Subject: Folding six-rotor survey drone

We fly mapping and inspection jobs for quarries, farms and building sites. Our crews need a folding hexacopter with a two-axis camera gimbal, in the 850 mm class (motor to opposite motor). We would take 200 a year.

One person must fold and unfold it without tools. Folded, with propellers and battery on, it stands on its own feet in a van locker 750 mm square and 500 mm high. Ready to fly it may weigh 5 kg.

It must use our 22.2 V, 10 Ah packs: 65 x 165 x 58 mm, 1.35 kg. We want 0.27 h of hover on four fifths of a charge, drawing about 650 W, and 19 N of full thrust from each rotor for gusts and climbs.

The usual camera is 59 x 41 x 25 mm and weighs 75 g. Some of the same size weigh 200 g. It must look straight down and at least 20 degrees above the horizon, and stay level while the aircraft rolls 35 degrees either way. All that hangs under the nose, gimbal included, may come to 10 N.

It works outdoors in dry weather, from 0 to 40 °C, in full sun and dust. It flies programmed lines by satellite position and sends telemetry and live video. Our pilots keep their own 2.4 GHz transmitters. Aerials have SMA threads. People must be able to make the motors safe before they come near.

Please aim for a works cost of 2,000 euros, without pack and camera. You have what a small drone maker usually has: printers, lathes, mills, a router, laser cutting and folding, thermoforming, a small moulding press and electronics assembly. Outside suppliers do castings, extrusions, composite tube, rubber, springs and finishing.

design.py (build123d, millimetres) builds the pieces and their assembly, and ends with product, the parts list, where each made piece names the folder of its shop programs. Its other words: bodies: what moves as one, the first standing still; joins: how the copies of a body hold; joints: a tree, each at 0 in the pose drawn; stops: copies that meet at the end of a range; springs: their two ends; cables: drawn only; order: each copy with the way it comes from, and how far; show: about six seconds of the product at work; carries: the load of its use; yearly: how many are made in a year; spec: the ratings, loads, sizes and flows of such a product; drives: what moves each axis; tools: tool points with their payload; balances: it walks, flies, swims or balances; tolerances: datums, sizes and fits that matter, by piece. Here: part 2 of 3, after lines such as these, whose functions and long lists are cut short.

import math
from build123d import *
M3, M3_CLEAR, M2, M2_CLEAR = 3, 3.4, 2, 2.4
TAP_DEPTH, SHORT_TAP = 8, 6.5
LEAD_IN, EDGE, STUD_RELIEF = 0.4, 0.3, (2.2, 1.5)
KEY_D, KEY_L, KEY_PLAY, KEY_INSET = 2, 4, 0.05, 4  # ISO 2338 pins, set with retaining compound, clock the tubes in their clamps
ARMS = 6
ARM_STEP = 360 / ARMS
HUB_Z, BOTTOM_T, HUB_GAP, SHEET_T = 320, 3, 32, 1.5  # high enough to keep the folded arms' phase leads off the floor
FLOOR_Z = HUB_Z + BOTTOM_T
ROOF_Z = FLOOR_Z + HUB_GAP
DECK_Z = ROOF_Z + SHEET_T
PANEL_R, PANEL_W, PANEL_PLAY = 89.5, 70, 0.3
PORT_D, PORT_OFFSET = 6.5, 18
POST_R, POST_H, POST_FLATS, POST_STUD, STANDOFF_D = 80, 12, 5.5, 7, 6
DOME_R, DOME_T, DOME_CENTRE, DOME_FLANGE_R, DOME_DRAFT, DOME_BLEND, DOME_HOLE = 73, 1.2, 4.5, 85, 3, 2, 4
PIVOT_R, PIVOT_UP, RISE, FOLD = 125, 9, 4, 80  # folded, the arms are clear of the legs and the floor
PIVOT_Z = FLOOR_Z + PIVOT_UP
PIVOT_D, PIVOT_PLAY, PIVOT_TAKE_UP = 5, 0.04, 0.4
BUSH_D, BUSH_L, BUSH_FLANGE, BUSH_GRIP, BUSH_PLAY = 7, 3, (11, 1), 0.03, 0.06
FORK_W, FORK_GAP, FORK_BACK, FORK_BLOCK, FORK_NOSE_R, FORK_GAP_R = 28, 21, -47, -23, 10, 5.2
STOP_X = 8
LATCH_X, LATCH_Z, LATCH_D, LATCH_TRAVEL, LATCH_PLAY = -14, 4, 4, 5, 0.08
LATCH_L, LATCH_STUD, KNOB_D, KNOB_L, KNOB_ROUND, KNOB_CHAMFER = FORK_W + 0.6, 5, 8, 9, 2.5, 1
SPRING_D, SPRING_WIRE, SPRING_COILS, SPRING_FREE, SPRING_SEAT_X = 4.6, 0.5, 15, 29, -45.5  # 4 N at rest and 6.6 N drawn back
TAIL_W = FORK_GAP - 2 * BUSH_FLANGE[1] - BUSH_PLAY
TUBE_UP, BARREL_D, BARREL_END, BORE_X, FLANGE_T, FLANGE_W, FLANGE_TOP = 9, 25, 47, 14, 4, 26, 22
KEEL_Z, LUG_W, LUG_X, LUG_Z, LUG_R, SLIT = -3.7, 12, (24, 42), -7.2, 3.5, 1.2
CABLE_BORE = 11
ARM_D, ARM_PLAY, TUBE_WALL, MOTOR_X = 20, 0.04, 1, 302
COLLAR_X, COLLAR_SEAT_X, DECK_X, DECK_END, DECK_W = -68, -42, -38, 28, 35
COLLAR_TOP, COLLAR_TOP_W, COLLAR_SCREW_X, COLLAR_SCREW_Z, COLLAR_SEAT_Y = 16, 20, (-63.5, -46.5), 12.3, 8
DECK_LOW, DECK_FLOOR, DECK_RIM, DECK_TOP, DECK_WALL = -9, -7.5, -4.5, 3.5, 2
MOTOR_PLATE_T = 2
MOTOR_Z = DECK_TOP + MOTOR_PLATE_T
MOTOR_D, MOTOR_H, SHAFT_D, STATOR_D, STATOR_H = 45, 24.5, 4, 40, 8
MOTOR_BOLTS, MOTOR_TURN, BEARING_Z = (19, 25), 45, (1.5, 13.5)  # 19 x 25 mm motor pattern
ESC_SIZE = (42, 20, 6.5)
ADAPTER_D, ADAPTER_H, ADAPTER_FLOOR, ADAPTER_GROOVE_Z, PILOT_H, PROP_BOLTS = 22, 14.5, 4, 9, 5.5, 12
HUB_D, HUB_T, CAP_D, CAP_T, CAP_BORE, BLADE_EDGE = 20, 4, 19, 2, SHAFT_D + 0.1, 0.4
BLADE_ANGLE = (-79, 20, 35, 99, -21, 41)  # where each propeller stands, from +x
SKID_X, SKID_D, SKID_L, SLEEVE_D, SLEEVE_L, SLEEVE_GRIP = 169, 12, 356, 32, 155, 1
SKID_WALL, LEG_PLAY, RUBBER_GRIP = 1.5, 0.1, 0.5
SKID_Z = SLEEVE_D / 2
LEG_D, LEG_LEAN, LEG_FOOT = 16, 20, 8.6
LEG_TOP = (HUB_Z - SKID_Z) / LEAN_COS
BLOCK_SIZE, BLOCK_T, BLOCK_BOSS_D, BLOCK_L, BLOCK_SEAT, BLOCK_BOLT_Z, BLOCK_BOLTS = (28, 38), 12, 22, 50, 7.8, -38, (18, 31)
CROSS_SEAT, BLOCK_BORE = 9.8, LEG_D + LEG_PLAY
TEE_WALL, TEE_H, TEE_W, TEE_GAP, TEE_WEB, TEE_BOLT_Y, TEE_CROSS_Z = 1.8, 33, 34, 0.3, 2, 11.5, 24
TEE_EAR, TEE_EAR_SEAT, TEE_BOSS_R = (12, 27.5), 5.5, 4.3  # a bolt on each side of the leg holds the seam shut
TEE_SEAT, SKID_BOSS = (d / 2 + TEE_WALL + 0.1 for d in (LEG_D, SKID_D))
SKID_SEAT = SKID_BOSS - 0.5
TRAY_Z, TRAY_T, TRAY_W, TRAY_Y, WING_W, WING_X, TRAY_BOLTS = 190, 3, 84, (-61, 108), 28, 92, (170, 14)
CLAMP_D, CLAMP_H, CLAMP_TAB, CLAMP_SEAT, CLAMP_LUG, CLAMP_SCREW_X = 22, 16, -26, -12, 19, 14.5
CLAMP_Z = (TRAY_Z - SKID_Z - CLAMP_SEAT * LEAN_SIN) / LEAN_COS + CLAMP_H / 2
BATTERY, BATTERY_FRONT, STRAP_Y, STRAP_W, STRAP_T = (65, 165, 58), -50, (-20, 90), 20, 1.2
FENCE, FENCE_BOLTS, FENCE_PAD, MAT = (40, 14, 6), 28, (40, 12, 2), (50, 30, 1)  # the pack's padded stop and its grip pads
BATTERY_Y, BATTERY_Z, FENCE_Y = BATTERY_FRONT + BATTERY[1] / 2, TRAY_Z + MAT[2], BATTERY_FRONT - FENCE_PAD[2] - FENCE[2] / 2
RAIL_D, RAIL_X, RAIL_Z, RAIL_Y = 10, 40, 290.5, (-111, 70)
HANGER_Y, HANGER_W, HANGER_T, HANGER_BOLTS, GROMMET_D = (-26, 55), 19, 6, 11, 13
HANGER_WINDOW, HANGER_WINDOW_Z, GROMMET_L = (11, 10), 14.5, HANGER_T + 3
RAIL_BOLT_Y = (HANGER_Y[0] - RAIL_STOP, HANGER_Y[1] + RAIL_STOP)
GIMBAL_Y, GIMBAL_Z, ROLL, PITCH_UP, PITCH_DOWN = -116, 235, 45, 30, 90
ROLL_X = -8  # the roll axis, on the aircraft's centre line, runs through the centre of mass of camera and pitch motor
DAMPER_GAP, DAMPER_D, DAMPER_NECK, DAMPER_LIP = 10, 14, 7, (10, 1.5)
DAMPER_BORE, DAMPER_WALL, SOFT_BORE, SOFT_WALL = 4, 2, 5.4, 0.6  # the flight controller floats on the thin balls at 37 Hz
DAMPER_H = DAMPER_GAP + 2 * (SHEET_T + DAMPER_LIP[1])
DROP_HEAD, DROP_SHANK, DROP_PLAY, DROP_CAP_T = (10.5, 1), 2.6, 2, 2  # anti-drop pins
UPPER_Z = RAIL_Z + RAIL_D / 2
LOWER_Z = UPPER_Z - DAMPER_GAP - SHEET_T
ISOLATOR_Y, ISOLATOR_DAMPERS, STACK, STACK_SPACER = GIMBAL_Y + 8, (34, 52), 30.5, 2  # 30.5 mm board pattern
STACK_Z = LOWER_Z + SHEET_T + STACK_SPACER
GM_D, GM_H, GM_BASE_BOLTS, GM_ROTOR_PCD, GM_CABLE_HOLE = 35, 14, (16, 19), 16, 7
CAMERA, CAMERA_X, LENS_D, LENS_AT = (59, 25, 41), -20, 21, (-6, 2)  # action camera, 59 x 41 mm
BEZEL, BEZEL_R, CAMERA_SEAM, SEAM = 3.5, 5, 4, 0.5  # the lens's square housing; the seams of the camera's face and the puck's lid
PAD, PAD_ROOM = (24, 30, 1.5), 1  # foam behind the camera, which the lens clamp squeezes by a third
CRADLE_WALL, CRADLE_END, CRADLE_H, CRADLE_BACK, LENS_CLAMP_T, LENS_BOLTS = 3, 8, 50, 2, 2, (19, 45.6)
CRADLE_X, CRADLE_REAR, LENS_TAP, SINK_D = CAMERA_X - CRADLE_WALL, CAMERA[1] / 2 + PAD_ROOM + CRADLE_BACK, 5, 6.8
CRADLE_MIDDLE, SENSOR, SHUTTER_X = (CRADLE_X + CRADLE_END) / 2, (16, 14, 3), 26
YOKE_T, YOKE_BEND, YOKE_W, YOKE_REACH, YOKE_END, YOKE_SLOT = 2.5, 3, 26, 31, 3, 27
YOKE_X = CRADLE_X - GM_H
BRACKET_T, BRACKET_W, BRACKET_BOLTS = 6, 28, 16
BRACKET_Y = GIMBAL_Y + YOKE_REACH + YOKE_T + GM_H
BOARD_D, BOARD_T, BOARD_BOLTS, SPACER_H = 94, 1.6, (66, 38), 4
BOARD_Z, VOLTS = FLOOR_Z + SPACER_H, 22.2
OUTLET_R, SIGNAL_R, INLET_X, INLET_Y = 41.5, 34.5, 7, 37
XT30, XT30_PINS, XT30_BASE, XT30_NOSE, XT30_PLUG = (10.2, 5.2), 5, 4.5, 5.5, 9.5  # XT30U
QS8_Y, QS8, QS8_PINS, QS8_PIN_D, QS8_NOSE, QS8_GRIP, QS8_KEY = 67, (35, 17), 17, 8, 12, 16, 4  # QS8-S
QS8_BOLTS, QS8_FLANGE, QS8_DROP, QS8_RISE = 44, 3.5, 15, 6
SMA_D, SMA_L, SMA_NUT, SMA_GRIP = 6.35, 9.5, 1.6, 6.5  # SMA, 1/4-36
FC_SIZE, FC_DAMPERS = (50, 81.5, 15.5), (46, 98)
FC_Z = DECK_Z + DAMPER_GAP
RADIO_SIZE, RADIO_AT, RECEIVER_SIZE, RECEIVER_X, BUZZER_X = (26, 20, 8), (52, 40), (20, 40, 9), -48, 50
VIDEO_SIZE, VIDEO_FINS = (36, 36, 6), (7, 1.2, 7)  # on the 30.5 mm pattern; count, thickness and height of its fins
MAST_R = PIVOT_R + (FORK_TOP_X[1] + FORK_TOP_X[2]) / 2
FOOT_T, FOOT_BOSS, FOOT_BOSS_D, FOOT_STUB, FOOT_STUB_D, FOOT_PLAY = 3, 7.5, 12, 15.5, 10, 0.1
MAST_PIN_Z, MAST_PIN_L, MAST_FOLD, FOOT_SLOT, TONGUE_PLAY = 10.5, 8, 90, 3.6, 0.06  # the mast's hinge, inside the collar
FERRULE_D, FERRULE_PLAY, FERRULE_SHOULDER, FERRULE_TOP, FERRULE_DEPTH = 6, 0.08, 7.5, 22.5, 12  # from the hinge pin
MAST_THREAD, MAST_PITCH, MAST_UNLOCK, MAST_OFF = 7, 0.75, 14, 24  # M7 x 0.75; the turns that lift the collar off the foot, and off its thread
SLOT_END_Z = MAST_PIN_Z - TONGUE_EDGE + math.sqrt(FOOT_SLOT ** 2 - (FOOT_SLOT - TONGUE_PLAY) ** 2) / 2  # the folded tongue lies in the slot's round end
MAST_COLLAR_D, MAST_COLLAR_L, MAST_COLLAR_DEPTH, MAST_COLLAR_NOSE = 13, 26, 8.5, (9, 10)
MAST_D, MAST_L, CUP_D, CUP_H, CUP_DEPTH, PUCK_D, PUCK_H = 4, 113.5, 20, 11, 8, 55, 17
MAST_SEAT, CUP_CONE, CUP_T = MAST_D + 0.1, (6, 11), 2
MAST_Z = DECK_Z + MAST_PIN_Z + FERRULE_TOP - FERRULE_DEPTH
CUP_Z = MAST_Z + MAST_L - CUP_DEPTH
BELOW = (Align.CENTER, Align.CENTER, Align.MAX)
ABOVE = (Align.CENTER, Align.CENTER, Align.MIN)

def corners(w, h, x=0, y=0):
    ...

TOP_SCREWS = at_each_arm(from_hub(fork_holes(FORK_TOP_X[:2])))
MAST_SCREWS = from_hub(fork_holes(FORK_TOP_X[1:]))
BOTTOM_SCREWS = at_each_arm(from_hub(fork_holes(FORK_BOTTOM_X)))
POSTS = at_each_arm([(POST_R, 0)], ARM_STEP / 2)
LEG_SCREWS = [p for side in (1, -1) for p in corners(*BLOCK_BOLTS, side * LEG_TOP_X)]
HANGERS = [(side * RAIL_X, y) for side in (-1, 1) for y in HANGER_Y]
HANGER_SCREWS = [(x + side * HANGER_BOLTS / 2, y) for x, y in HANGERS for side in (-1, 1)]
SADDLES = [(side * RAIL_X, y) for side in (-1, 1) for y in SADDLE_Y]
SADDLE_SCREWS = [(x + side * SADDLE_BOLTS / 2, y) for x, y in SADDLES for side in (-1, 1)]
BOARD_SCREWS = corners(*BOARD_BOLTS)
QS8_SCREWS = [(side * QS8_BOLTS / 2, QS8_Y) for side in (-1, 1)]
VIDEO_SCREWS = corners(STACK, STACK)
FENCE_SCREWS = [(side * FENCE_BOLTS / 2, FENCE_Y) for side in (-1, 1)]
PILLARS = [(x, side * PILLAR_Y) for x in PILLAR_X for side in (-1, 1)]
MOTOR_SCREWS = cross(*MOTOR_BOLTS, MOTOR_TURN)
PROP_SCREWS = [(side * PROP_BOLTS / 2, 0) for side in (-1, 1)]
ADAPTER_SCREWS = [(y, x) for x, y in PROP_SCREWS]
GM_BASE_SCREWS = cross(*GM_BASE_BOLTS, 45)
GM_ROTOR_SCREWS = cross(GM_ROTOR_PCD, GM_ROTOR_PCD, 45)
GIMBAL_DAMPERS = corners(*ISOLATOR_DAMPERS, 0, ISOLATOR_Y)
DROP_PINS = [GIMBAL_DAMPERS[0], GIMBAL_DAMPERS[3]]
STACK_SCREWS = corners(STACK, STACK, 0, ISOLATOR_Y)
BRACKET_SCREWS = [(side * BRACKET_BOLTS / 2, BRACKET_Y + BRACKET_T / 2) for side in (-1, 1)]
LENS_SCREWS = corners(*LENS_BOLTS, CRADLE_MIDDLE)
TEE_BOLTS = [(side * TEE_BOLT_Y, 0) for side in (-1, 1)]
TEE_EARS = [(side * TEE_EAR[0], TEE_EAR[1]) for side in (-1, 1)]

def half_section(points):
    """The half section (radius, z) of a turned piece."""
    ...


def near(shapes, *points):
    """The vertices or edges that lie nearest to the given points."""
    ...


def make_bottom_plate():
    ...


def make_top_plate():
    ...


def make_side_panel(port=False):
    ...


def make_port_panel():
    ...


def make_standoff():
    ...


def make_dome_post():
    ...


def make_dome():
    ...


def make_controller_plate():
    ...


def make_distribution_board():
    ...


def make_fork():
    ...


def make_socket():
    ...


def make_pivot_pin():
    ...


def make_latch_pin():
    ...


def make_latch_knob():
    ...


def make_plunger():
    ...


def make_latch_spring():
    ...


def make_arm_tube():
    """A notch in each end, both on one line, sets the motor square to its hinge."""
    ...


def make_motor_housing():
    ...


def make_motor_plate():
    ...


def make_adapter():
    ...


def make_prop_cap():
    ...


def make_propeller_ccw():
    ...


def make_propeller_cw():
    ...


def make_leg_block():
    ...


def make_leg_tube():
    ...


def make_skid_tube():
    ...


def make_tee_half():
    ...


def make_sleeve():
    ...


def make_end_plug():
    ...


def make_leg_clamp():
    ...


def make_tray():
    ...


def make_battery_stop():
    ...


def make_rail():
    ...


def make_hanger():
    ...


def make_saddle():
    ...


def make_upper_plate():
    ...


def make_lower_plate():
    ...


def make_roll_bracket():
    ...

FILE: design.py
def make_yoke():
    with BuildPart() as yoke:
        with BuildSketch() as plan:
            Polygon((YOKE_X, -YOKE_W), (YOKE_X, YOKE_REACH), (YOKE_W, YOKE_REACH), (YOKE_W, YOKE_REACH + YOKE_T),
                    (YOKE_X - YOKE_T, YOKE_REACH + YOKE_T), (YOKE_X - YOKE_T, -YOKE_W), align=None)
            fillet(near(plan.vertices(), (YOKE_X, YOKE_REACH)), YOKE_BEND)
            fillet(near(plan.vertices(), (YOKE_X - YOKE_T, YOKE_REACH + YOKE_T)), YOKE_BEND + YOKE_T)
        extrude(amount=YOKE_W, both=True)
        with BuildSketch(Plane.YZ):
            SlotCenterPoint((YOKE_REACH, 0), (0, 0), YOKE_W)
        extrude(amount=-2 * YOKE_X, both=True, mode=Mode.INTERSECT)
        with BuildSketch(Plane.XZ):
            SlotCenterPoint((YOKE_X, 0), (YOKE_END, 0), YOKE_W)
        extrude(amount=2 * YOKE_REACH, both=True, mode=Mode.INTERSECT)
        with BuildSketch(Plane.YZ.offset(YOKE_X)):
            Circle(GM_CABLE_HOLE / 2)
            with Locations(*GM_BASE_SCREWS):
                Circle(M3_CLEAR / 2)
        extrude(amount=-YOKE_T, mode=Mode.SUBTRACT)
        with BuildSketch(Plane.XZ.offset(-YOKE_REACH)):
            with Locations((ROLL_X, 0)), GridLocations(0, 2 * GM_ROTOR_SCREWS[0][1], 1, 2):
                SlotOverall(YOKE_SLOT, M3_CLEAR)  # roll balance, 6 mm each way
        extrude(amount=-YOKE_T, mode=Mode.SUBTRACT)
    return yoke.part


def make_cradle():
    front, back = -CAMERA[1] / 2, CRADLE_REAR - CRADLE_BACK
    with BuildPart() as cradle:
        with BuildSketch(Plane.YZ.offset(CRADLE_X)) as outside:
            with Locations((front, 0)):
                Rectangle(CRADLE_REAR - front, CRADLE_H, align=(Align.MIN, Align.CENTER))
            fillet(outside.vertices().group_by(Axis.X)[-1], 5)
        extrude(amount=CRADLE_END - CRADLE_X)
        with BuildSketch(Plane.YZ.offset(CAMERA_X)):
            with Locations((back, 0)):
                RectangleRounded(2 * CAMERA[1], CAMERA[2] + 0.4, 3.2, align=(Align.MAX, Align.CENTER))
        extrude(amount=CAMERA[0], mode=Mode.SUBTRACT)
        with Locations(Plane.YZ.offset(CAMERA_X)), Locations(*GM_ROTOR_SCREWS):
            CounterSinkHole(M3_CLEAR / 2, SINK_D / 2, CRADLE_WALL, 90)
        with Locations(Plane.XZ.offset(-front)), Locations(*LENS_SCREWS):
            Hole(M2 / 2, LENS_TAP)
    return cradle.part


def make_lens_clamp():
    with BuildPart() as clamp:
        with BuildSketch():
            with Locations((CRADLE_MIDDLE, 0)):
                RectangleRounded(CRADLE_END - CRADLE_X, CRADLE_H + 2, 3)
            with Locations(LENS_AT):
                RectangleRounded(LENS_D + 0.4, LENS_D + 0.4, BEZEL_R + 0.2, mode=Mode.SUBTRACT)
            with Locations(*LENS_SCREWS):
                Circle(M2_CLEAR / 2, mode=Mode.SUBTRACT)
        extrude(amount=LENS_CLAMP_T)
    return clamp.part


# ---------------------------------------------------------------- GPS mast
FOOT_SCREWS = [(x - MAST_R, y) for x, y in MAST_SCREWS]


def foot_slot():
    """Open to the front, where the mast folds down. Its flanks keep the compass's heading."""
    with BuildSketch(Plane.XZ.offset(-FERRULE_D / 2)) as slot:
        with Locations((0, SLOT_END_Z + FOOT_STUB / 2)):
            SlotCenterToCenter(FOOT_STUB, FOOT_SLOT, rotation=90)
    return slot.sketch


def make_mast_foot():
    r, boss = (FOOT_STUB_D - FOOT_PLAY) / 2, FOOT_BOSS_D / 2
    with BuildPart() as foot:
        with BuildSketch() as star:
            for x, y in FOOT_SCREWS[:2]:
                SlotCenterPoint((0, 0), (x, y), 7)
            fillet([v for v in star.vertices() if math.hypot(v.X, v.Y) < MAST_COLLAR_D / 2], 5)
            with Locations(*FOOT_SCREWS):
                Circle(M3_CLEAR / 2, mode=Mode.SUBTRACT)
        extrude(amount=FOOT_T)
        revolve(half_section([(0, 0), (boss, 0), (boss, FOOT_BOSS), (r, FOOT_BOSS), (r, FOOT_STUB - LEAD_IN), (r - LEAD_IN, FOOT_STUB),
                              (0, FOOT_STUB)]), Axis.Z)
        extrude(foot_slot(), FOOT_BOSS_D, mode=Mode.SUBTRACT)
        with Locations(Plane.YZ), Locations((0, MAST_PIN_Z)):
            Hole(KEY_D / 2)
    return foot.part


def make_mast_ferrule():
    """A flat tongue on the hinge pin, and a threaded socket for the mast."""
    r, thread = (FERRULE_D - FERRULE_PLAY) / 2, MAST_THREAD / 2
    with BuildPart() as ferrule:
        with BuildSketch(Plane.XZ):
            with BuildLine():
                RadiusArc((r, 0), (0, -r), r)
                Polyline((r, 0), (r, FERRULE_SHOULDER), (thread, FERRULE_SHOULDER), (thread, FERRULE_TOP - LEAD_IN), (thread - LEAD_IN, FERRULE_TOP),
                         (0, FERRULE_TOP), (0, -r))
            make_face()
        revolve(axis=Axis.Z)
        with Locations((0, 0, FERRULE_SHOULDER)), GridLocations(FOOT_SLOT - TONGUE_PLAY + FERRULE_D, 0, 2, 1):
            Box(FERRULE_D, MAST_THREAD, FERRULE_TOP, align=BELOW, mode=Mode.SUBTRACT)
        with Locations((0, 0, FERRULE_TOP)):
            Hole(MAST_SEAT / 2, FERRULE_DEPTH)
        with Locations(Plane.YZ):
            Hole((KEY_D + KEY_PLAY) / 2)
    return ferrule.part


def make_mast_collar():
    """Screwed down the ferrule, its skirt closes over the hinge and seats on the foot's boss."""
    r = MAST_COLLAR_D / 2
    with BuildPart() as collar:
        revolve(half_section([(0, 0), (r - EDGE, 0), (r, EDGE), (r, MAST_COLLAR_L - MAST_COLLAR_NOSE[1]),
                              (MAST_COLLAR_NOSE[0] / 2, MAST_COLLAR_L), (0, MAST_COLLAR_L)]), Axis.Z)
        Hole(MAST_THREAD / 2)
        Cylinder(FOOT_STUB_D / 2, MAST_COLLAR_DEPTH, align=ABOVE, mode=Mode.SUBTRACT)
    return collar.part


def make_mast():
    with BuildPart() as mast:
        Cylinder(MAST_D / 2, MAST_L, align=ABOVE)
    return mast.part


def make_mast_cup():
    with BuildPart() as cup:
        revolve(half_section([(0, 0), (CUP_CONE[0] / 2, 0), (CUP_CONE[1] / 2, CUP_H - CUP_T), (CUP_D / 2, CUP_H - CUP_T),
                              (CUP_D / 2, CUP_H), (0, CUP_H)]), Axis.Z)
        Cylinder(MAST_SEAT / 2, CUP_DEPTH, align=ABOVE, mode=Mode.SUBTRACT)
    return cup.part


# ---------------------------------------------------------------- bought units
def make_motor_base():
    with BuildPart() as base:
        revolve(half_section([(4.5, 0), (17, 0), (20, 2.5), (20, 4), (6, 4), (6, BEARING_Z[1] + 4), (4.5, BEARING_Z[1] + 4), (4.5, BEARING_Z[1]),
                              (3.9, BEARING_Z[1]), (3.9, BEARING_Z[0] + 4), (4.5, BEARING_Z[0] + 4)]), Axis.Z)
        with Locations(*MOTOR_SCREWS):
            Cylinder(M3 / 2, 4, align=ABOVE, mode=Mode.SUBTRACT)
    return base.part


def make_motor_stator():
    """Twelve wound teeth."""
    with BuildPart() as stator:
        with BuildSketch(Plane.XY.offset(12)):
            Circle(STATOR_D / 2)
            Circle(STATOR_D / 2 - 1.5, mode=Mode.SUBTRACT)
            with PolarLocations(STATOR_D / 2, 12, 15):
                Rectangle(4, 2, mode=Mode.SUBTRACT)
            Circle(10)
            with PolarLocations(14.5, 12):
                Rectangle(9.6, 2.5)
            Circle(6, mode=Mode.SUBTRACT)
        extrude(amount=STATOR_H / 2, both=True)
        with Locations((0, 0, 12)), PolarLocations(14.3, 12):
            Box(7, 5.2, STATOR_H + 4)
    return stator.part


def make_motor_bell():
    """A vented cap on a steel ring with fourteen magnets."""
    r = MOTOR_D / 2
    with BuildPart() as bell:
        revolve(half_section([(SHAFT_D / 2, BEARING_Z[1] + 4), (2.8, BEARING_Z[1] + 4), (2.8, 19), (11, 19), (12, 22.3), (r - 1.2, 19.3), (r - 1.2, 5.5),
                              (r, 5.5), (r, 20.5), (r - 1, 21.5), (12, MOTOR_H), (SHAFT_D / 2, MOTOR_H)]), Axis.Z)
        with BuildSketch(Plane.XY.offset(12)):
            Circle(r - 1)
            Circle(STATOR_D / 2 + 0.4, mode=Mode.SUBTRACT)
            with PolarLocations(r - 2, 14):
                Rectangle(4, 2, mode=Mode.SUBTRACT)
        extrude(amount=STATOR_H / 2, both=True)
        with BuildSketch(Plane.XY.offset(18.5)):
            with PolarLocations(16.5, 6):
                Trapezoid(15, 7, 60, rotation=90)
        extrude(amount=10, mode=Mode.SUBTRACT)
        with Locations(*ADAPTER_SCREWS):
            Hole(M3 / 2)
    return bell.part


def make_motor_shaft():
    with BuildPart() as shaft:
        Cylinder(SHAFT_D / 2, MOTOR_H + 2.5, align=ABOVE)
        chamfer(shaft.edges().sort_by(Axis.Z)[-1], LEAD_IN)
        with Locations((0, 0, BEARING_Z[0])):
            Cylinder(3.5, 0.6, align=BELOW)  # circlip
    return shaft.part


def ring(bore, outside, height):
    with BuildPart() as part:
        Cylinder(outside / 2, height, align=ABOVE)
        Hole(bore / 2)
    return part.part


def block(size, radius):
    with BuildPart() as part:
        Box(*size, align=ABOVE)
        fillet(part.edges(), radius)
    return part.part


def make_gimbal_stator():
    with BuildPart() as stator:
        Cylinder(GM_D / 2, 4, align=ABOVE)
        chamfer(stator.edges().sort_by(Axis.Z)[0], 0.8)
        Cylinder(GM_D / 2 - 3.5, 10, align=ABOVE)
        Hole(2.5)
        with Locations(*GM_BASE_SCREWS):
            Cylinder(M3 / 2, 5, align=ABOVE, mode=Mode.SUBTRACT)
    return stator.part


def make_gimbal_rotor():
    r = GM_D / 2
    with BuildPart() as rotor:
        revolve(half_section([(1.5, 0.5), (2.5, 0.5), (2.5, 10), (3.5, 10), (3.5, 10.4), (r - 3, 10.4), (r - 3, 4.6), (r, 4.6), (r, 10), (r - 0.6, 10),
                              (r - 0.6, 11), (r, 11), (r, GM_H - 1), (r - 1, GM_H), (1.5, GM_H)]), Axis.Z)
        with Locations(*GM_ROTOR_SCREWS):
            Hole(M3 / 2)
    return rotor.part


def make_camera():
    with BuildPart() as camera:
        with Locations((CAMERA_X + CAMERA[0] / 2, 0, 0)):
            Box(*CAMERA)
        fillet(camera.edges(), 3.4)
        with BuildSketch(Plane.XZ.offset(CAMERA[1] / 2 - CAMERA_SEAM)), Locations((CAMERA_X + CAMERA[0] / 2, 0)):
            Rectangle(CAMERA[0] + 1, CAMERA[2] + 1)
            RectangleRounded(CAMERA[0] - SEAM, CAMERA[2] - SEAM, 3.2, mode=Mode.SUBTRACT)
        extrude(amount=-SEAM, mode=Mode.SUBTRACT)
        with BuildSketch(Plane.XZ.offset(CAMERA[1] / 2)), Locations(LENS_AT):
            RectangleRounded(LENS_D, LENS_D, BEZEL_R)
        extrude(amount=BEZEL)
        with Locations(Plane.XZ.offset(CAMERA[1] / 2)):
            with Locations(LENS_AT):
                Cylinder(LENS_D / 2 - 1, 6, align=ABOVE)
                with Locations((0, 0, 6)):
                    Cone(5, LENS_D / 2 - 2, 2, align=BELOW, mode=Mode.SUBTRACT)
                with Locations((0, 0, -3)):
                    Sphere(8.5)
            with Locations((SHUTTER_X, 7)):
                Cylinder(5, 0.8, align=ABOVE)
                Cylinder(3, 1.4, align=ABOVE)
        with Locations((SHUTTER_X, 0, CAMERA[2] / 2)):
            Cylinder(5, 1, align=ABOVE)
    return camera.part


def make_gimbal_controller():
    with BuildPart() as board:
        with BuildSketch():
            RectangleRounded(36, 36, 3)
            with GridLocations(STACK, STACK, 2, 2):
                Circle(1.6, mode=Mode.SUBTRACT)
        extrude(amount=BOARD_T)
        with Locations((0, 0, BOARD_T)):
            Box(10, 10, 1.4, align=ABOVE)
            with GridLocations(0, 29, 1, 2):
                Box(18, 5, 3, align=ABOVE)
            with GridLocations(24, 0, 2, 1):
                Box(6, 10, 1.2, align=ABOVE)
    return board.part


def make_flight_controller():
    with BuildPart() as case:
        with BuildSketch():
            RectangleRounded(*FC_SIZE[:2], 6)
        extrude(amount=FC_SIZE[2])
        chamfer(case.edges().group_by(Axis.Z)[-1], 1.5)
        with Locations((0, FC_SIZE[1] / 2, FC_SIZE[2] / 2)):
            Box(38, 8, 8, mode=Mode.SUBTRACT)
        with Locations((0, 0, FC_SIZE[2])), GridLocations(26, 14, 2, 5):
            Box(11, 4, 4, mode=Mode.SUBTRACT)
    return case.part


def make_damper(bore, wall):
    lip_r, lip_t = DAMPER_LIP[0] / 2, DAMPER_LIP[1]
    neck, half, far = DAMPER_NECK / 2, DAMPER_GAP / 2, DAMPER_GAP / 2 + SHEET_T
    with BuildPart() as damper:
        with BuildSketch(Plane.XZ):
            with BuildLine():
                ThreePointArc((lip_r, -half), (DAMPER_D / 2, 0), (lip_r, half))
                Polyline((lip_r, half), (neck, half), (neck, far), (lip_r, far), (lip_r - 0.5, far + lip_t), (bore / 2, far + lip_t),
                         (bore / 2, half - wall), (lip_r - wall / 2, half - wall))
                ThreePointArc((lip_r - wall / 2, half - wall), (DAMPER_D / 2 - wall, 0), (lip_r - wall / 2, wall - half))
                Polyline((lip_r - wall / 2, wall - half), (bore / 2, wall - half), (bore / 2, -far - lip_t), (lip_r - 0.5, -far - lip_t),
                         (lip_r, -far), (neck, -far), (neck, -half), (lip_r, -half))
            make_face()
        revolve(axis=Axis.Z)
    return damper.part


def make_drop_pin():
    """Its neck sits in a ball's upper lip; the shank hangs free through the lower one, and ends in an M2 stud for the cap."""
    neck, shoulder = (DAMPER_BORE + RUBBER_GRIP) / 2, -DAMPER_H - DROP_PLAY
    with BuildPart() as pin:
        revolve(half_section([(0, DROP_HEAD[1]), (DROP_HEAD[0] / 2, DROP_HEAD[1]), (DROP_HEAD[0] / 2, 0), (neck, 0), (neck, -3), (DROP_SHANK / 2, -4),
                              (DROP_SHANK / 2, shoulder), (M2 / 2, shoulder), (M2 / 2, shoulder - DROP_CAP_T), (0, shoulder - DROP_CAP_T)]), Axis.Z)
    return pin.part


def make_pivot_bush():
    r, (flange_d, flange_t) = (BUSH_D + BUSH_GRIP) / 2, BUSH_FLANGE
    with BuildPart() as bush:
        revolve(half_section([(PIVOT_D / 2, -BUSH_L), (r - EDGE, -BUSH_L), (r, EDGE - BUSH_L), (r, 0), (flange_d / 2, 0), (flange_d / 2, flange_t - LEAD_IN),
                              (flange_d / 2 - LEAD_IN, flange_t), (PIVOT_D / 2 + EDGE, flange_t), (PIVOT_D / 2, flange_t - EDGE)]), Axis.Z)
    return bush.part


def dowel(length):
    with BuildPart() as pin:
        Cylinder(KEY_D / 2, length, align=ABOVE)
        chamfer(pin.edges().filter_by(GeomType.CIRCLE), 0.2)
    return pin.part


def make_video_transmitter():
    count, thick, high = VIDEO_FINS
    with BuildPart() as unit:
        with BuildSketch():
            RectangleRounded(*VIDEO_SIZE[:2], 3)
        extrude(amount=VIDEO_SIZE[2])
        with Locations((0, 0, VIDEO_SIZE[2])), GridLocations(4, 0, count, 1):
            Box(thick, VIDEO_SIZE[1], high, align=ABOVE)
        with Locations(*VIDEO_SCREWS):
            Hole(M3 / 2)
    return unit.part


def make_grommet():
    with BuildPart() as grommet:
        Cylinder(GROMMET_D / 2 + 1, GROMMET_L)
        with Locations((0, 0, -HANGER_T / 2)):
            add(ring(GROMMET_D, HANGER_W, HANGER_T), mode=Mode.SUBTRACT)
        Hole((RAIL_D - RUBBER_GRIP) / 2)
    return grommet.part


def lead_grommet(length):
    with BuildPart() as grommet:
        Cylinder((CABLE_BORE + RUBBER_GRIP) / 2, length, align=BELOW)
        Cylinder(CABLE_BORE / 2 + 1.5, 1, align=ABOVE)
        Hole(CABLE_BORE / 2 - 1)
    return grommet.part


def make_strap():
    high = BATTERY[2] + MAT[2] + TRAY_T
    with BuildPart() as strap:
        with BuildSketch(Plane.XZ):
            with Locations((0, high / 2 - TRAY_T)):
                RectangleRounded(BATTERY[0] + 2 * STRAP_T, high + 2 * STRAP_T, 2.4)
                RectangleRounded(BATTERY[0], high, 1.2, mode=Mode.SUBTRACT)
        extrude(amount=STRAP_W / 2, both=True)
    return strap.part


def keyed(size, wall, key):
    """A connector's outline, or that inside its wall. Two corners at the minus pole are cut off, so that it goes in one way only."""
    with BuildSketch() as outline:
        Rectangle(size[0] - 2 * wall, size[1] - 2 * wall)
        chamfer(outline.vertices().group_by(Axis.X)[0], key)
    return outline.sketch


def make_battery_socket():
    """The aircraft's half: two pins in a keyed shroud."""
    with BuildPart() as socket:
        with BuildSketch(Plane.XY.offset(-QS8_DROP)):
            RectangleRounded(*QS8, 2.2)
        extrude(amount=QS8_DROP + QS8_RISE)
        with BuildSketch():
            RectangleRounded(QS8_BOLTS + 8, QS8[1], 3)
            with GridLocations(QS8_BOLTS, 0, 2, 1):
                Circle(1.6, mode=Mode.SUBTRACT)
        extrude(amount=QS8_FLANGE)
        extrude(Plane.XY.offset(-QS8_DROP) * keyed(QS8, 1.5, QS8_KEY), QS8_NOSE + 0.5, mode=Mode.SUBTRACT)
        with Locations((0, 0, 2 - QS8_DROP)), GridLocations(QS8_PINS, 0, 2, 1):
            Cylinder(QS8_PIN_D / 2 + 0.01, QS8_NOSE, align=ABOVE)
    return socket.part


def make_battery_plug():
    """The live half: two sleeves, sunk in a keyed nose."""
    with BuildPart() as plug:
        with BuildSketch():
            RectangleRounded(*QS8, 2.2)
        extrude(amount=-QS8_GRIP)
        extrude(keyed(QS8, 1.7, QS8_KEY), QS8_NOSE)
        with GridLocations(QS8_PINS, 0, 2, 1):
            Cylinder(QS8_PIN_D / 2, QS8_NOSE, align=ABOVE, mode=Mode.SUBTRACT)
    return plug.part


def make_motor_outlet():
    """The live half, on the board: two sleeves in a keyed nose."""
    with BuildPart() as outlet:
        extrude(keyed(XT30, 0, 1.5), XT30_BASE)
        extrude(keyed(XT30, 0.7, 1.1), XT30_BASE + XT30_NOSE)
        with GridLocations(XT30_PINS, 0, 2, 1):
            Cylinder(0.85, BOARD_T + 1, align=BELOW)
        with Locations((0, 0, XT30_BASE)), GridLocations(XT30_PINS, 0, 2, 1):
            Cylinder(1, XT30_NOSE, align=ABOVE, mode=Mode.SUBTRACT)
    return outlet.part


def make_motor_plug():
    with BuildPart() as plug:
        extrude(keyed(XT30, 0, 1.5), XT30_PLUG)
        extrude(keyed(XT30, 0.6, 1.1), XT30_NOSE + 0.3, mode=Mode.SUBTRACT)
        with Locations((0, 0, 1)), GridLocations(XT30_PINS, 0, 2, 1):
            Cylinder(1.01, XT30_NOSE, align=ABOVE)
    return plug.part


def make_bulkhead():
    """SMA bulkhead socket: the flange bears on z = 0."""
    with BuildPart() as socket:
        with BuildSketch():
            RegularPolygon(4, 6, major_radius=False)
        extrude(amount=-2)
        Cylinder(2, 7, align=BELOW)
        Cylinder(SMA_D / 2, SMA_L, align=ABOVE)
    return socket.part


def whip(length, d, tip_d, tip_l, lean):
    """An elbow antenna: its coupling nut stands on z = 0, and the whip points along y."""
    reach = 21.5
    with BuildPart() as antenna:
        Cylinder(4.5, 9, align=ABOVE)
        Cylinder(d / 2, reach, align=ABOVE)
        with Locations((0, 0, reach)):
            Sphere(d / 2 + 0.5)
        with Locations(Pos(0, 0, reach) * Rot(lean - 90, 0, 0)):
            Cylinder(d / 2 - 0.2, length, align=ABOVE)
            with Locations((0, 0, length - tip_l)):
                Cone(d / 2, tip_d / 2, 5, align=BELOW)
                Cylinder(tip_d / 2, tip_l, align=ABOVE)
        Cylinder(SMA_D / 2, SMA_GRIP, align=ABOVE, mode=Mode.SUBTRACT)
    return antenna.part


def make_safety_switch():
    with BuildPart() as switch:
        Box(8, 8, 7, align=BELOW)
        Cylinder(3, 6, align=ABOVE)
        Cylinder(2, 9, align=ABOVE)
    return switch.part


def make_gps_puck():
    r = PUCK_D / 2
    with BuildPart() as puck:
        with BuildSketch(Plane.XZ):
            with BuildLine():
                Spline((r - 10, 0), (r - 3, 3), (r, 8), (r - 4, 13), (r - 12, PUCK_H - 0.6))
                Polyline((r - 12, PUCK_H - 0.6), (r - 12.5, PUCK_H), (0, PUCK_H), (0, 0), (r - 10, 0))
            make_face()
            with Locations((r, 8)):
                Rectangle(2 * SEAM, SEAM, mode=Mode.SUBTRACT)
        revolve(axis=Axis.Z)
    return puck.part


def screw(d, length, head, key):
    """head: the outline (radius, z) above the bearing face; key: the hexagon socket's size and depth."""
    top = max(z for _, z in head)
    with BuildPart() as part:
        revolve(half_section([(0, -length), (d / 2 - 0.3, -length), (d / 2, 0.3 - length), *head, (0, top)]), Axis.Z)
        with BuildSketch(Plane.XY.offset(top)):
            RegularPolygon(key[0] / 2, 6, major_radius=False)
        extrude(amount=-key[1], mode=Mode.SUBTRACT)
    return part.part


def button_screw(length):
    return screw(M3, length, [(1.5, 0), (2.85, 0), (2.85, 0.3), (2.4, 1), (1.3, 1.65)], (2, 1))


def cap_screw(length, d=M3):
    r = {M3: 2.75, M2: 1.9}[d]
    return screw(d, length, [(d / 2, 0), (r, 0), (r, d - 0.25), (r - 0.25, d)], (d - 0.5, d / 2))


def sunk_screw(length):
    return screw(M3, length, [(1.5, -1.86), (3.36, 0)], (2, 1.1))


def hex_screw(length):
    with BuildPart() as part:
        revolve(half_section([(0, -length), (M3 / 2 - EDGE, -length), (M3 / 2, EDGE - length), (M3 / 2, 0), (0, 0)]), Axis.Z)
        with BuildSketch():
            RegularPolygon(2.75, 6, major_radius=False)
        extrude(amount=2)
    return part.part


def nut(d, flats, height, collar=0):
    with BuildPart() as part:
        with BuildSketch():
            RegularPolygon(flats / 2, 6, major_radius=False)
        extrude(amount=height)
        if collar:
            Cylinder(flats / 2 - 0.15, collar, align=ABOVE)
        Hole(d / 2)
    return part.part


# ---------------------------------------------------------------- places
FLIP = Rot(180, 0, 0)
TO_X, TO_MINUS_X, TO_Y, TO_MINUS_Y = Rot(0, 90, 0), Rot(0, -90, 0), Rot(-90, 0, 0), Rot(90, 0, 0)
EACH_ARM = range(ARMS)
FORKS = [Rot(0, 0, k * ARM_STEP) * Pos(PIVOT_R, 0, PIVOT_Z) for k in EACH_ARM]
LATCHES = [f * Pos(LATCH_X, 0, LATCH_Z) for f in FORKS]
SOCKETS = [f * Rot(0, -RISE, 0) for f in FORKS]
TIPS = [s * Pos(MOTOR_X, 0, TUBE_UP) for s in SOCKETS]
MOTORS = [t * Pos(0, 0, MOTOR_Z) for t in TIPS]
ROTORS = [m * Rot(0, 0, BLADE_ANGLE[k] - k * ARM_STEP) for k, m in enumerate(MOTORS)]
ADAPTERS = [r * Pos(0, 0, MOTOR_H) for r in ROTORS]
PROPS = [a * Pos(0, 0, ADAPTER_H + HUB_T / 2) for a in ADAPTERS]
PANELS = [Rot(0, 0, (k + 0.5) * ARM_STEP) * Pos(PANEL_R, 0, FLOOR_Z + HUB_GAP / 2) * Plane.YZ.location for k in EACH_ARM]
PORT_PANELS = [PANELS[0] * Rot(0, 0, 180), PANELS[5], PANELS[2], PANELS[1]]  # telemetry, video, receiver, safety switch
PORTS = [p * Pos(PORT_OFFSET, 0) for p in PORT_PANELS]
LEGS = [Rot(0, 0, a) * Pos(SKID_X, 0, SKID_Z) * Rot(0, -LEG_LEAN, 0) for a in (0, 180)]
BLOCKS = [leg * Pos(0, 0, LEG_TOP) for leg in LEGS]
CLAMPS = [leg * Pos(0, 0, CLAMP_Z) for leg in LEGS]
SKID_ENDS = [leg * way * Pos(0, 0, SKID_L / 2) for leg in LEGS for way in (TO_Y, TO_MINUS_Y)]
GIMBAL = Pos(-ROLL_X, GIMBAL_Y, GIMBAL_Z)
ROLL_MOTOR = Pos(0, BRACKET_Y, GIMBAL_Z) * TO_MINUS_Y
PITCH_MOTOR = GIMBAL * Plane.YZ.offset(YOKE_X).location
LENS_CLAMP = GIMBAL * Plane.XZ.offset(CAMERA[1] / 2).location
FOOT = Pos(MAST_R, 0, DECK_Z)
MAST_HINGE = FOOT * Pos(0, 0, MAST_PIN_Z)
ACCESSORY = Pos(59, -60, 194) * Rot(0, 35, 0)
OUTLETS = [Rot(0, 0, k * ARM_STEP) * Pos(OUTLET_R, 0, BOARD_Z + BOARD_T) * Rot(0, 0, 90) for k in EACH_ARM]
BALANCE_PLUG = Pos(-20, BATTERY_Y + BATTERY[1] / 2 + 12, BATTERY_Z + 8)
RAIL_BOLTS = [Pos(side * RAIL_X, y, RAIL_Z) * Rot(0, side * 90, 0) for side in (-1, 1) for y in RAIL_BOLT_Y]
KEYS = [*[s * Pos(BORE_X + KEY_INSET, -BARREL_D / 2, TUBE_UP) for s in SOCKETS], *[t * Pos(COLLAR_SEAT_X - KEY_INSET, -BARREL_D / 2) for t in TIPS]]


def spots(points, z):
    return [Pos(x, y, z) for x, y in points]


if __name__ == "__main__":
    button6, button8, button10, button12, button16 = (button_screw(n) for n in (6, 8, 10, 12, 16))
    cap8, cap12, cap16, cap20, cap25 = (cap_screw(n) for n in (8, 12, 16, 20, 25))
    cap_m2, sunk6, hex6 = cap_screw(6, M2), sunk_screw(6), hex_screw(6)
    plain_nut, lock_nut, washer, bush, key_pin = nut(M3, 5.5, 2.4), nut(M3, 5.5, 2.4, 4), ring(3.2, 7, 0.5), make_pivot_bush(), dowel(KEY_L)
    spacer, bearing, grommet, strap, mat = ring(3.2, 6, SPACER_H), ring(SHAFT_D, 9, 4), make_grommet(), make_strap(), block(MAT, 0.2)
    damper, soft_damper = make_damper(DAMPER_BORE, DAMPER_WALL), make_damper(SOFT_BORE, SOFT_WALL)
    drop_pin, drop_cap, outlet, motor_plug = make_drop_pin(), ring(M2, DROP_HEAD[0], DROP_CAP_T), make_motor_outlet(), make_motor_plug()
    stack_spacer, socket_nut = ring(3.2, 6, STACK_SPACER), nut(SMA_D, 8, SMA_NUT)
    side_panel, port_panel, standoff, dome_post = make_side_panel(), make_port_panel(), make_standoff(), make_dome_post()
    fork, socket, pivot_pin, latch_pin, knob = make_fork(), make_socket(), make_pivot_pin(), make_latch_pin(), make_latch_knob()
    plunger, spring, arm_tube, housing, motor_plate = make_plunger(), make_latch_spring(), make_arm_tube(), make_motor_housing(), make_motor_plate()
    motor_base, stator, bell, shaft, esc = make_motor_base(), make_motor_stator(), make_motor_bell(), make_motor_shaft(), block(ESC_SIZE, 1.5)
    root_grommet, tip_grommet = lead_grommet(BORE_X - STOP_X), lead_grommet(DECK_X - COLLAR_SEAT_X)
    adapter, prop_cap, ccw, cw = make_adapter(), make_prop_cap(), make_propeller_ccw(), make_propeller_cw()
    leg_block, leg_tube, leg_clamp, tee_half = make_leg_block(), make_leg_tube(), make_leg_clamp(), make_tee_half()
    skid_tube, sleeve, end_plug, rail, hanger, saddle = make_skid_tube(), make_sleeve(), make_end_plug(), make_rail(), make_hanger(), make_saddle()
    gimbal_stator, gimbal_rotor, bulkhead = make_gimbal_stator(), make_gimbal_rotor(), make_bulkhead()

    assembly = Compound(children=[
        Pos(0, 0, HUB_Z) * make_bottom_plate(),  # Bottom plate-1

        Pos(0, 0, ROOF_Z) * make_top_plate(),  # Top plate-1
        *[p * side_panel for p in PANELS[3:5]],  # Side panel
        *[p * port_panel for p in PORT_PANELS],  # Port panel
        *[p * standoff for p in spots(POSTS, FLOOR_Z)],  # Hub standoff
        *[p * FLIP * button8 for p in spots(POSTS, HUB_Z)],  # Standoff screw
        *[p * dome_post for p in spots(POSTS, DECK_Z)],  # Dome post
        Pos(0, 0, DECK_Z + POST_H) * make_dome(),  # Dome-1
        *[p * button6 for p in spots(POSTS, DECK_Z + POST_H + DOME_T)],  # Dome screw
        *[f * fork for f in FORKS],  # Hinge fork
        *[p * FLIP * button8 for p in spots(BOTTOM_SCREWS, HUB_Z)],  # Bottom screw
        *[p * button6 for p in spots([s for s in TOP_SCREWS if s not in MAST_SCREWS], DECK_Z)],  # Top screw
        *[f * TO_Y * pivot_pin for f in FORKS],  # Pivot pin
        *[s * way * Pos(0, 0, TAIL_W / 2) * bush for s in SOCKETS for way in (TO_Y, TO_MINUS_Y)],  # Pivot bush
        *[f * way * Pos(0, 0, FORK_W / 2) * washer for f in FORKS for way in (TO_Y, TO_MINUS_Y)],  # Pivot washer
        *[f * way * Pos(0, 0, FORK_W / 2 + 0.5) * button6 for f in FORKS for way in (TO_Y, TO_MINUS_Y)],  # Pivot screw, thread lock
        *[f * Pos(SPRING_SEAT_X, 0, LATCH_Z) * TO_X * spring for f in FORKS],  # Latch spring
        *[p * TO_X * plunger for p in LATCHES],  # Latch plunger
        *[p * TO_Y * latch_pin for p in LATCHES],  # Latch pin
        *[p * way * Pos(0, 0, LATCH_L / 2) * knob for p in LATCHES for way in (TO_Y, TO_MINUS_Y)],  # Latch knob
        *[s * socket for s in SOCKETS],  # Arm socket
        *[s * Pos(x, -LUG_W / 2, LUG_Z) * TO_MINUS_Y * cap12 for s in SOCKETS for x in LUG_X],  # Socket screw
        *[s * Pos(BORE_X, 0, TUBE_UP) * TO_X * root_grommet for s in SOCKETS],  # Root grommet
        *[s * Pos(BORE_X, 0, TUBE_UP) * TO_X * arm_tube for s in SOCKETS],  # Arm tube
        *[t * housing for t in TIPS],  # Motor housing
        *[p * TO_Y * key_pin for p in KEYS],  # Arm key pin
        *[t * Pos(COLLAR_SEAT_X, 0) * TO_MINUS_X * tip_grommet for t in TIPS],  # Tip grommet
        *[t * Pos(x, -COLLAR_SEAT_Y, COLLAR_SCREW_Z) * TO_MINUS_Y * cap16 for t in TIPS for x in COLLAR_SCREW_X],  # Collar screw
        *[t * Pos(0, 0, DECK_FLOOR) * esc for t in TIPS],  # Speed controller
        *[t * Pos(0, 0, DECK_TOP) * motor_plate for t in TIPS],  # Motor plate
        *[m * p * button8 for m in MOTORS for p in spots(PILLARS, 0)],  # Plate screw
        *[m * p * FLIP * button6 for m in MOTORS for p in spots(MOTOR_SCREWS, -MOTOR_PLATE_T)],  # Motor screw
        *[m * motor_base for m in MOTORS],  # Motor base
        *[m * stator for m in MOTORS],  # Motor stator
        *[m * Pos(0, 0, z) * bearing for m in MOTORS for z in BEARING_Z],  # Motor bearing
        *[r * bell for r in ROTORS],  # Motor rotor
        *[r * shaft for r in ROTORS],  # Motor shaft
        *[a * adapter for a in ADAPTERS[0::2]],  # Red adapter
        *[a * adapter for a in ADAPTERS[1::2]],  # Black adapter
        *[a * p * cap8 for a in ADAPTERS for p in spots(ADAPTER_SCREWS, ADAPTER_FLOOR)],  # Adapter screw
        *[p * ccw for p in PROPS[0::2]],  # Propeller CCW
        *[p * cw for p in PROPS[1::2]],  # Propeller CW
        *[p * Pos(0, 0, HUB_T / 2) * prop_cap for p in PROPS],  # Prop cap
        *[p * s * button12 for p in PROPS for s in spots(PROP_SCREWS, HUB_T / 2 + CAP_T)],  # Prop screw
        *[b * leg_block for b in BLOCKS],  # Leg block
        *[p * button8 for p in spots(LEG_SCREWS, FLOOR_Z)],  # Leg block screw
        *[leg * Pos(0, 0, LEG_FOOT) * leg_tube for leg in LEGS],  # Leg tube
        *[b * Pos(0, -CROSS_SEAT, BLOCK_BOLT_Z) * TO_MINUS_Y * cap25 for b in BLOCKS],  # Leg bolt
        *[b * Pos(0, CROSS_SEAT, BLOCK_BOLT_Z) * TO_Y * lock_nut for b in BLOCKS],  # Leg nut
        *[leg * Rot(0, 0, a) * tee_half for leg in LEGS for a in (0, 180)],  # Tee half
        *[leg * Pos(SKID_SEAT, y, z) * TO_X * cap20 for leg in LEGS for y, z in TEE_BOLTS],  # Tee bolt
        *[leg * Pos(-SKID_SEAT, y, z) * TO_MINUS_X * lock_nut for leg in LEGS for y, z in TEE_BOLTS],  # Tee nut
        *[leg * Pos(TEE_SEAT, 0, TEE_CROSS_Z) * TO_X * cap25 for leg in LEGS],  # Tee cross bolt
        *[leg * Pos(-TEE_SEAT, 0, TEE_CROSS_Z) * TO_MINUS_X * lock_nut for leg in LEGS],  # Tee cross nut
        *[leg * Pos(TEE_EAR_SEAT, y, z) * TO_X * cap16 for leg in LEGS for y, z in TEE_EARS],  # Tee ear bolt
        *[leg * Pos(-TEE_EAR_SEAT, y, z) * TO_MINUS_X * lock_nut for leg in LEGS for y, z in TEE_EARS],  # Tee ear nut
        *[leg * Pos(0, -SKID_L / 2) * TO_Y * skid_tube for leg in LEGS],  # Skid tube
        *[e * FLIP * sleeve for e in SKID_ENDS],  # Foam sleeve
        *[e * end_plug for e in SKID_ENDS],  # End plug
        *[c * leg_clamp for c in CLAMPS],  # Leg clamp
        *[c * Pos(CLAMP_SCREW_X, -LUG_W / 2) * TO_MINUS_Y * cap12 for c in CLAMPS],  # Leg clamp screw
        *[c * Pos(0, -CLAMP_D / 2) * TO_Y * key_pin for c in CLAMPS],  # Leg key pin
        Pos(0, 0, TRAY_Z - TRAY_T) * make_tray(),  # Battery tray-1
        *[p * FLIP * button8 for p in spots(corners(*TRAY_BOLTS), TRAY_Z - TRAY_T)],  # Tray screw
        Pos(0, FENCE_Y, TRAY_Z) * TO_MINUS_Y * make_battery_stop(),  # Battery stop-1
        *[p * FLIP * button8 for p in spots(FENCE_SCREWS, TRAY_Z - TRAY_T)],  # Battery stop screw
        Pos(0, BATTERY_FRONT, BATTERY_Z + FENCE_PAD[1] / 2) * TO_MINUS_Y * block(FENCE_PAD, 0.2),  # Battery stop pad-1
        *[Pos(0, y, TRAY_Z) * mat for y in STRAP_Y],  # Battery grip pad
        Pos(0, BATTERY_Y, BATTERY_Z) * block(BATTERY, 3),  # Battery-1
        *[Pos(0, y, TRAY_Z) * strap for y in STRAP_Y],  # Battery strap
        Pos(0, QS8_Y, FLOOR_Z) * make_battery_socket(),  # Battery socket-1
        Pos(0, QS8_Y, FLOOR_Z - QS8_DROP) * make_battery_plug(),  # Battery plug-1
        BALANCE_PLUG * block((20, 4, 8), 0.6),  # Balance plug-1
        *[p * FLIP * button12 for p in spots(QS8_SCREWS, HUB_Z)],  # Battery socket screw
        *[p * lock_nut for p in spots(QS8_SCREWS, FLOOR_Z + QS8_FLANGE)],  # Battery socket nut
        ACCESSORY * block((6, 3.5, 14), 0.6),  # Accessory plug-1
        Pos(0, 0, BOARD_Z) * make_distribution_board(),  # Distribution board-1
        *[p * spacer for p in spots(BOARD_SCREWS, FLOOR_Z)],  # Board spacer
        *[p * FLIP * button16 for p in spots(BOARD_SCREWS, HUB_Z)],  # Board screw
        *[p * lock_nut for p in spots(BOARD_SCREWS, BOARD_Z + BOARD_T)],  # Board nut
        *[p * outlet for p in OUTLETS],  # Motor outlet
        *[p * Pos(0, 0, XT30_BASE) * motor_plug for p in OUTLETS],  # Motor plug
        Pos(*RADIO_AT, FLOOR_Z) * block(RADIO_SIZE, 1),  # Telemetry radio-1
        Pos(0, 0, HUB_Z) * FLIP * make_video_transmitter(),  # Video transmitter-1
        *[p * button8 for p in spots(VIDEO_SCREWS, FLOOR_Z)],  # Video transmitter screw
        *[p * bulkhead for p in PORTS[:3]],  # Antenna socket
        *[p * Pos(0, 0, SHEET_T) * socket_nut for p in PORTS[:3]],  # Antenna socket nut
        PORTS[0] * Pos(0, 0, SHEET_T + SMA_NUT) * Rot(0, 0, 180) * whip(72, 5, 6.5, 45, 0),  # Telemetry antenna-1
        PORTS[1] * Pos(0, 0, SHEET_T + SMA_NUT) * Rot(0, 0, 180) * whip(42, 5, 9, 17, 12),  # Video antenna-1
        PORTS[2] * Pos(0, 0, SHEET_T + SMA_NUT) * Rot(0, 0, 180) * whip(72, 5, 6.5, 45, 0),  # Receiver antenna-1
        PORTS[3] * make_safety_switch(),  # Safety switch-1
        PORTS[3] * Pos(0, 0, SHEET_T) * nut(6, 10, 3),  # Switch nut-1
        *[p * soft_damper for p in spots(corners(*FC_DAMPERS), DECK_Z + DAMPER_GAP / 2)],  # Controller damper
        *[p * damper for p in spots(GIMBAL_DAMPERS, UPPER_Z - DAMPER_GAP / 2)],  # Gimbal damper
        *[p * drop_pin for p in spots(DROP_PINS, UPPER_Z + (DAMPER_H - DAMPER_GAP) / 2)],  # Anti-drop pin
        *[p * FLIP * drop_cap for p in spots(DROP_PINS, UPPER_Z - (DAMPER_H + DAMPER_GAP) / 2 - DROP_PLAY)],  # Anti-drop cap
        Pos(0, 0, FC_Z) * make_controller_plate(),  # Controller plate-1
        Pos(0, 0, FC_Z + SHEET_T) * make_flight_controller(),  # Flight controller-1
        Pos(RECEIVER_X, 0, DECK_Z) * block(RECEIVER_SIZE, 1),  # Receiver-1
        Pos(BUZZER_X, 0, DECK_Z) * ring(2, 22, 7),  # Buzzer-1
        FOOT * make_mast_foot(),  # Mast foot-1
        *[p * button10 for p in spots(MAST_SCREWS, DECK_Z + FOOT_T)],  # Mast screw
        MAST_HINGE * make_mast_ferrule(),  # Mast ferrule-1
        MAST_HINGE * TO_X * Pos(0, 0, -MAST_PIN_L / 2) * dowel(MAST_PIN_L),  # Mast pin-1
        FOOT * Pos(0, 0, FOOT_BOSS) * make_mast_collar(),  # Mast collar-1
        Pos(MAST_R, 0, MAST_Z) * make_mast(),  # Mast-1
        Pos(MAST_R, 0, CUP_Z) * make_mast_cup(),  # Mast cup-1
        Pos(MAST_R, 0, CUP_Z + CUP_H) * make_gps_puck(),  # GPS puck-1
        *[p * TO_MINUS_Y * hanger for p in spots(HANGERS, RAIL_Z)],  # Rail hanger
        *[p * TO_MINUS_Y * grommet for p in spots(HANGERS, RAIL_Z)],  # Grommet
        *[p * button8 for p in spots(HANGER_SCREWS, FLOOR_Z)],  # Hanger screw
        *[Pos(side * RAIL_X, RAIL_Y[0], RAIL_Z) * TO_Y * rail for side in (-1, 1)],  # Payload rail
        *[p * Pos(0, 0, RAIL_D / 2) * button16 for p in RAIL_BOLTS],  # Rail bolt
        *[p * FLIP * Pos(0, 0, RAIL_D / 2) * lock_nut for p in RAIL_BOLTS],  # Rail nut
        *[p * TO_Y * saddle for p in spots(SADDLES, RAIL_Z)],  # Rail saddle
        *[p * button6 for p in spots(SADDLE_SCREWS, UPPER_Z + SHEET_T)],  # Saddle screw
        Pos(0, 0, UPPER_Z) * make_upper_plate(),  # Isolator upper plate-1
        Pos(0, 0, LOWER_Z) * make_lower_plate(),  # Isolator lower plate-1
        *[p * stack_spacer for p in spots(STACK_SCREWS, LOWER_Z + SHEET_T)],  # Stack spacer
        Pos(0, ISOLATOR_Y, STACK_Z) * make_gimbal_controller(),  # Gimbal controller-1
        *[p * FLIP * button8 for p in spots(STACK_SCREWS, LOWER_Z)],  # Stack screw
        *[p * plain_nut for p in spots(STACK_SCREWS, STACK_Z + BOARD_T)],  # Stack nut
        ROLL_MOTOR * Pos(0, 0, -BRACKET_T) * make_roll_bracket(),  # Roll bracket-1
        *[p * button8 for p in spots(BRACKET_SCREWS, LOWER_Z + SHEET_T)],  # Bracket screw
        ROLL_MOTOR * gimbal_stator,  # Roll motor stator-1
        *[ROLL_MOTOR * p * FLIP * button10 for p in spots(GM_BASE_SCREWS, -BRACKET_T)],  # Roll motor screw
        ROLL_MOTOR * gimbal_rotor,  # Roll motor rotor-1
        GIMBAL * make_yoke(),  # Gimbal yoke-1
        *[ROLL_MOTOR * p * hex6 for p in spots(GM_ROTOR_SCREWS, GM_H + YOKE_T)],  # Yoke screw
        PITCH_MOTOR * gimbal_stator,  # Pitch motor stator-1
        *[PITCH_MOTOR * p * FLIP * button6 for p in spots(GM_BASE_SCREWS, -YOKE_T)],  # Pitch motor screw
        PITCH_MOTOR * gimbal_rotor,  # Pitch motor rotor-1
        GIMBAL * make_cradle(),  # Camera cradle-1
        *[PITCH_MOTOR * p * sunk6 for p in spots(GM_ROTOR_SCREWS, GM_H + CRADLE_WALL - 0.04)],  # Cradle screw
        GIMBAL * Pos(CRADLE_MIDDLE, CRADLE_REAR) * TO_Y * block(SENSOR, 0.5),  # Gimbal sensor-1
        GIMBAL * Pos(CRADLE_MIDDLE + 1, CRADLE_REAR - CRADLE_BACK) * TO_MINUS_Y * block(PAD, 0.2),  # Camera pad-1
        GIMBAL * make_camera(),  # Camera-1
        LENS_CLAMP * make_lens_clamp(),  # Lens clamp-1
        *[LENS_CLAMP * p * cap_m2 for p in spots(LENS_SCREWS, LENS_CLAMP_T)],  # Lens clamp screw
    ])


# ---------------------------------------------------------------- product
def at(place, x=0, y=0, z=0):
    return [round(v, 3) for v in (place * Pos(x, y, z)).position]


def way(place, x=0, y=0, z=0):
    return [round(v, 5) for v in (place * Pos(x, y, z)).position - place.position]


def some(name, count, first=0):
    return [f"{name}-{first + i + 1}" for i in range(count)]


def of(name, k, count=1):
    """The copies of a piece that belong to arm, leg or corner k."""
    return some(name, count, k * count)


def one(name, k):
    return f"{name}-{k + 1}"


def adapter_of(k):
    return one(("Red adapter", "Black adapter")[k % 2], k // 2)


def propeller_of(k):
    return one(("Propeller CCW", "Propeller CW")[k % 2], k // 2)


def made(name, material, finish, **more):
    return {name: {"folder": name.lower().replace(" ", "_"), "material": material, "finish": finish, **more}}


def bought(name, what, finish, material, grams, **more):
    return {name: {"bought": what, "finish": finish, "material": material, "grams": grams, **more}}


def standard(what, *names, finish="blackened steel"):
    return {name: {"bought": what, "finish": finish} for name in names}


def tapped(points, start, end, d=M3, pitch=0.5, male=False):
    return [{"male": male, "d": d, "pitch": pitch, "from": [x, y, start], "to": [x, y, end]} for x, y in points]


def put(copies, side, travel=20):
    return {"put": [copies] if isinstance(copies, str) else list(copies), "from": list(side), "travel": travel}


def first(copies):
    return {"put": [copies] if isinstance(copies, str) else list(copies)}


def group(name, steps, side, travel):
    return [{"group": name, "steps": steps}, put("@" + name, side, travel)]


LAMINATE = "phenolic laminate"
COMPOSITE, CFRP = "PA6-GF30", "carbon fibre"
TUBE, PROPELLER = "roll-wrapped 3K carbon tube {} x {}, cut and drilled to order", "carbon propeller 15 x 5.5, {}, balanced to G6.3"
ALU, SHEET_ALU, STAINLESS, PIN_STEEL = "aluminium 6061-T6", "aluminium 5052-H32", "stainless steel 303", "stainless steel 420"
ROD_ALU = "aluminium 7075-T6"
CARBON, BLACK, RED, BLUE = "#232428 plastic", "#17171a anodised", "#c2202c anodised", "#1f5fd0 anodised"
MOTOR = "brushless outrunner motor 4008, 380 rpm/V, 22.2 V, 450 W, 12 slots 14 poles"
GIMBAL_MOTOR = "brushless gimbal motor 2804, 80 rpm/V, 12 V 6 W"
AXIS = [(0, 0)]
UP, DOWN, LEFT, RIGHT, FRONT, REAR = (0, 0, 1), (0, 0, -1), (-1, 0, 0), (1, 0, 0), (0, -1, 0), (0, 1, 0)

pieces = {
    **made("Bottom plate", LAMINATE, CARBON), **made("Top plate", LAMINATE, CARBON),
    **made("Side panel", LAMINATE, CARBON), **made("Port panel", LAMINATE, CARBON),
    **made("Hub standoff", ALU, RED, threads=tapped(AXIS, 0, TAP_DEPTH) + tapped(AXIS, HUB_GAP, HUB_GAP - TAP_DEPTH)),
    **made("Dome post", ALU, "aluminium", threads=tapped(AXIS, -STUD_RELIEF[1], -POST_STUD, male=True) + tapped(AXIS, POST_H, POST_H - SHORT_TAP)),
    **made("Dome", "ASA", "#0b0c12 plastic"), **made("Controller plate", LAMINATE, CARBON),
    **made("Distribution board", "FR4", "green"),
    **made("Hinge fork", ALU, BLACK), **made("Arm socket", ALU, BLACK), **made("Pivot pin", STAINLESS, "stainless steel"),
    **made("Latch pin", PIN_STEEL, "stainless steel",
           threads=[t for s in (-1, 1) for t in tapped(AXIS, s * (LATCH_L / 2 + STUD_RELIEF[1]), s * (LATCH_L / 2 + LATCH_STUD), male=True)]),
    **made("Latch knob", ALU, RED, threads=tapped(AXIS, 0, LATCH_STUD + 1)),
    **made("Latch plunger", "acetal (POM)", "black plastic"), **made("Latch spring", "stainless steel 304", "stainless steel"),
    **made("Motor housing", ALU, BLACK), **made("Motor plate", LAMINATE, CARBON),
    "Red adapter": {"folder": "adapter", "material": ALU, "finish": RED},
    "Black adapter": {"folder": "adapter", "material": ALU, "finish": BLACK},
    **made("Prop cap", ALU, BLACK), **made("Leg block", ALU, BLACK), **made("Leg clamp", ALU, BLACK),
    **made("Tee half", COMPOSITE, "black plastic"), **made("Battery stop", ALU, BLACK),
    **made("Foam sleeve", "foam", "#34363e plastic"), **made("End plug", "rubber EPDM", "black rubber"), **made("Battery tray", LAMINATE, CARBON),
    **made("Mast ferrule", ALU, BLUE, threads=tapped(AXIS, FERRULE_SHOULDER, FERRULE_TOP, MAST_THREAD, MAST_PITCH, True)),
    **made("Mast collar", ALU, BLUE, threads=tapped(AXIS, MAST_COLLAR_DEPTH, MAST_COLLAR_L, MAST_THREAD, MAST_PITCH)),
    **made("Mast foot", ALU, BLUE), **made("Mast", ROD_ALU, BLACK), **made("Mast cup", ALU, BLACK),
    **made("Rail hanger", ALU, BLACK), **made("Rail saddle", ALU, BLACK),
    **made("Isolator upper plate", LAMINATE, CARBON), **made("Isolator lower plate", LAMINATE, CARBON),
    **made("Roll bracket", ALU, BLACK), **made("Gimbal yoke", SHEET_ALU, BLACK),
    **made("Camera cradle", ALU, "aluminium"), **made("Lens clamp", SHEET_ALU, "aluminium"),
    **bought("Arm tube", TUBE.format(ARM_D, TUBE_WALL), CARBON, CFRP, 23), **bought("Leg tube", TUBE.format(LEG_D, TUBE_WALL), CARBON, CFRP, 22),
    **bought("Skid tube", TUBE.format(SKID_D, SKID_WALL), CARBON, CFRP, 27), **bought("Payload rail", TUBE.format(RAIL_D, TUBE_WALL), CARBON, CFRP, 8),
    **bought("Propeller CCW", PROPELLER.format("anticlockwise"), "#4a4e5a plastic", CFRP, 22),
    **bought("Propeller CW", PROPELLER.format("clockwise"), "#4a4e5a plastic", CFRP, 22),
    **bought("Pivot bush", "flanged plain bush 5 x 7 x 4, flange 11 x 1", "white plastic", "acetal (POM)", 0.2),
    **bought("Motor base", MOTOR, BLACK, ALU, 12, threads=tapped(MOTOR_SCREWS, 0, 4)),
    **bought("Motor stator", MOTOR, "copper", "copper", 48),
    **bought("Motor bearing", MOTOR, "steel", "bearing steel 100Cr6", 1),  # 684ZZ, 4 x 9 x 4
    **bought("Motor rotor", MOTOR, BLACK, ALU, 35, threads=tapped(ADAPTER_SCREWS, MOTOR_H, 19)),
    **bought("Motor shaft", MOTOR, "steel", "stainless steel 420", 3),
    **bought("Speed controller", "brushless speed controller 40 A, 6S 25.2 V, sleeved", "black plastic", "PVC", 28),
    **bought("Roll motor stator", GIMBAL_MOTOR + ", black", BLACK, ALU, 22, threads=tapped(GM_BASE_SCREWS, 0, 5)),
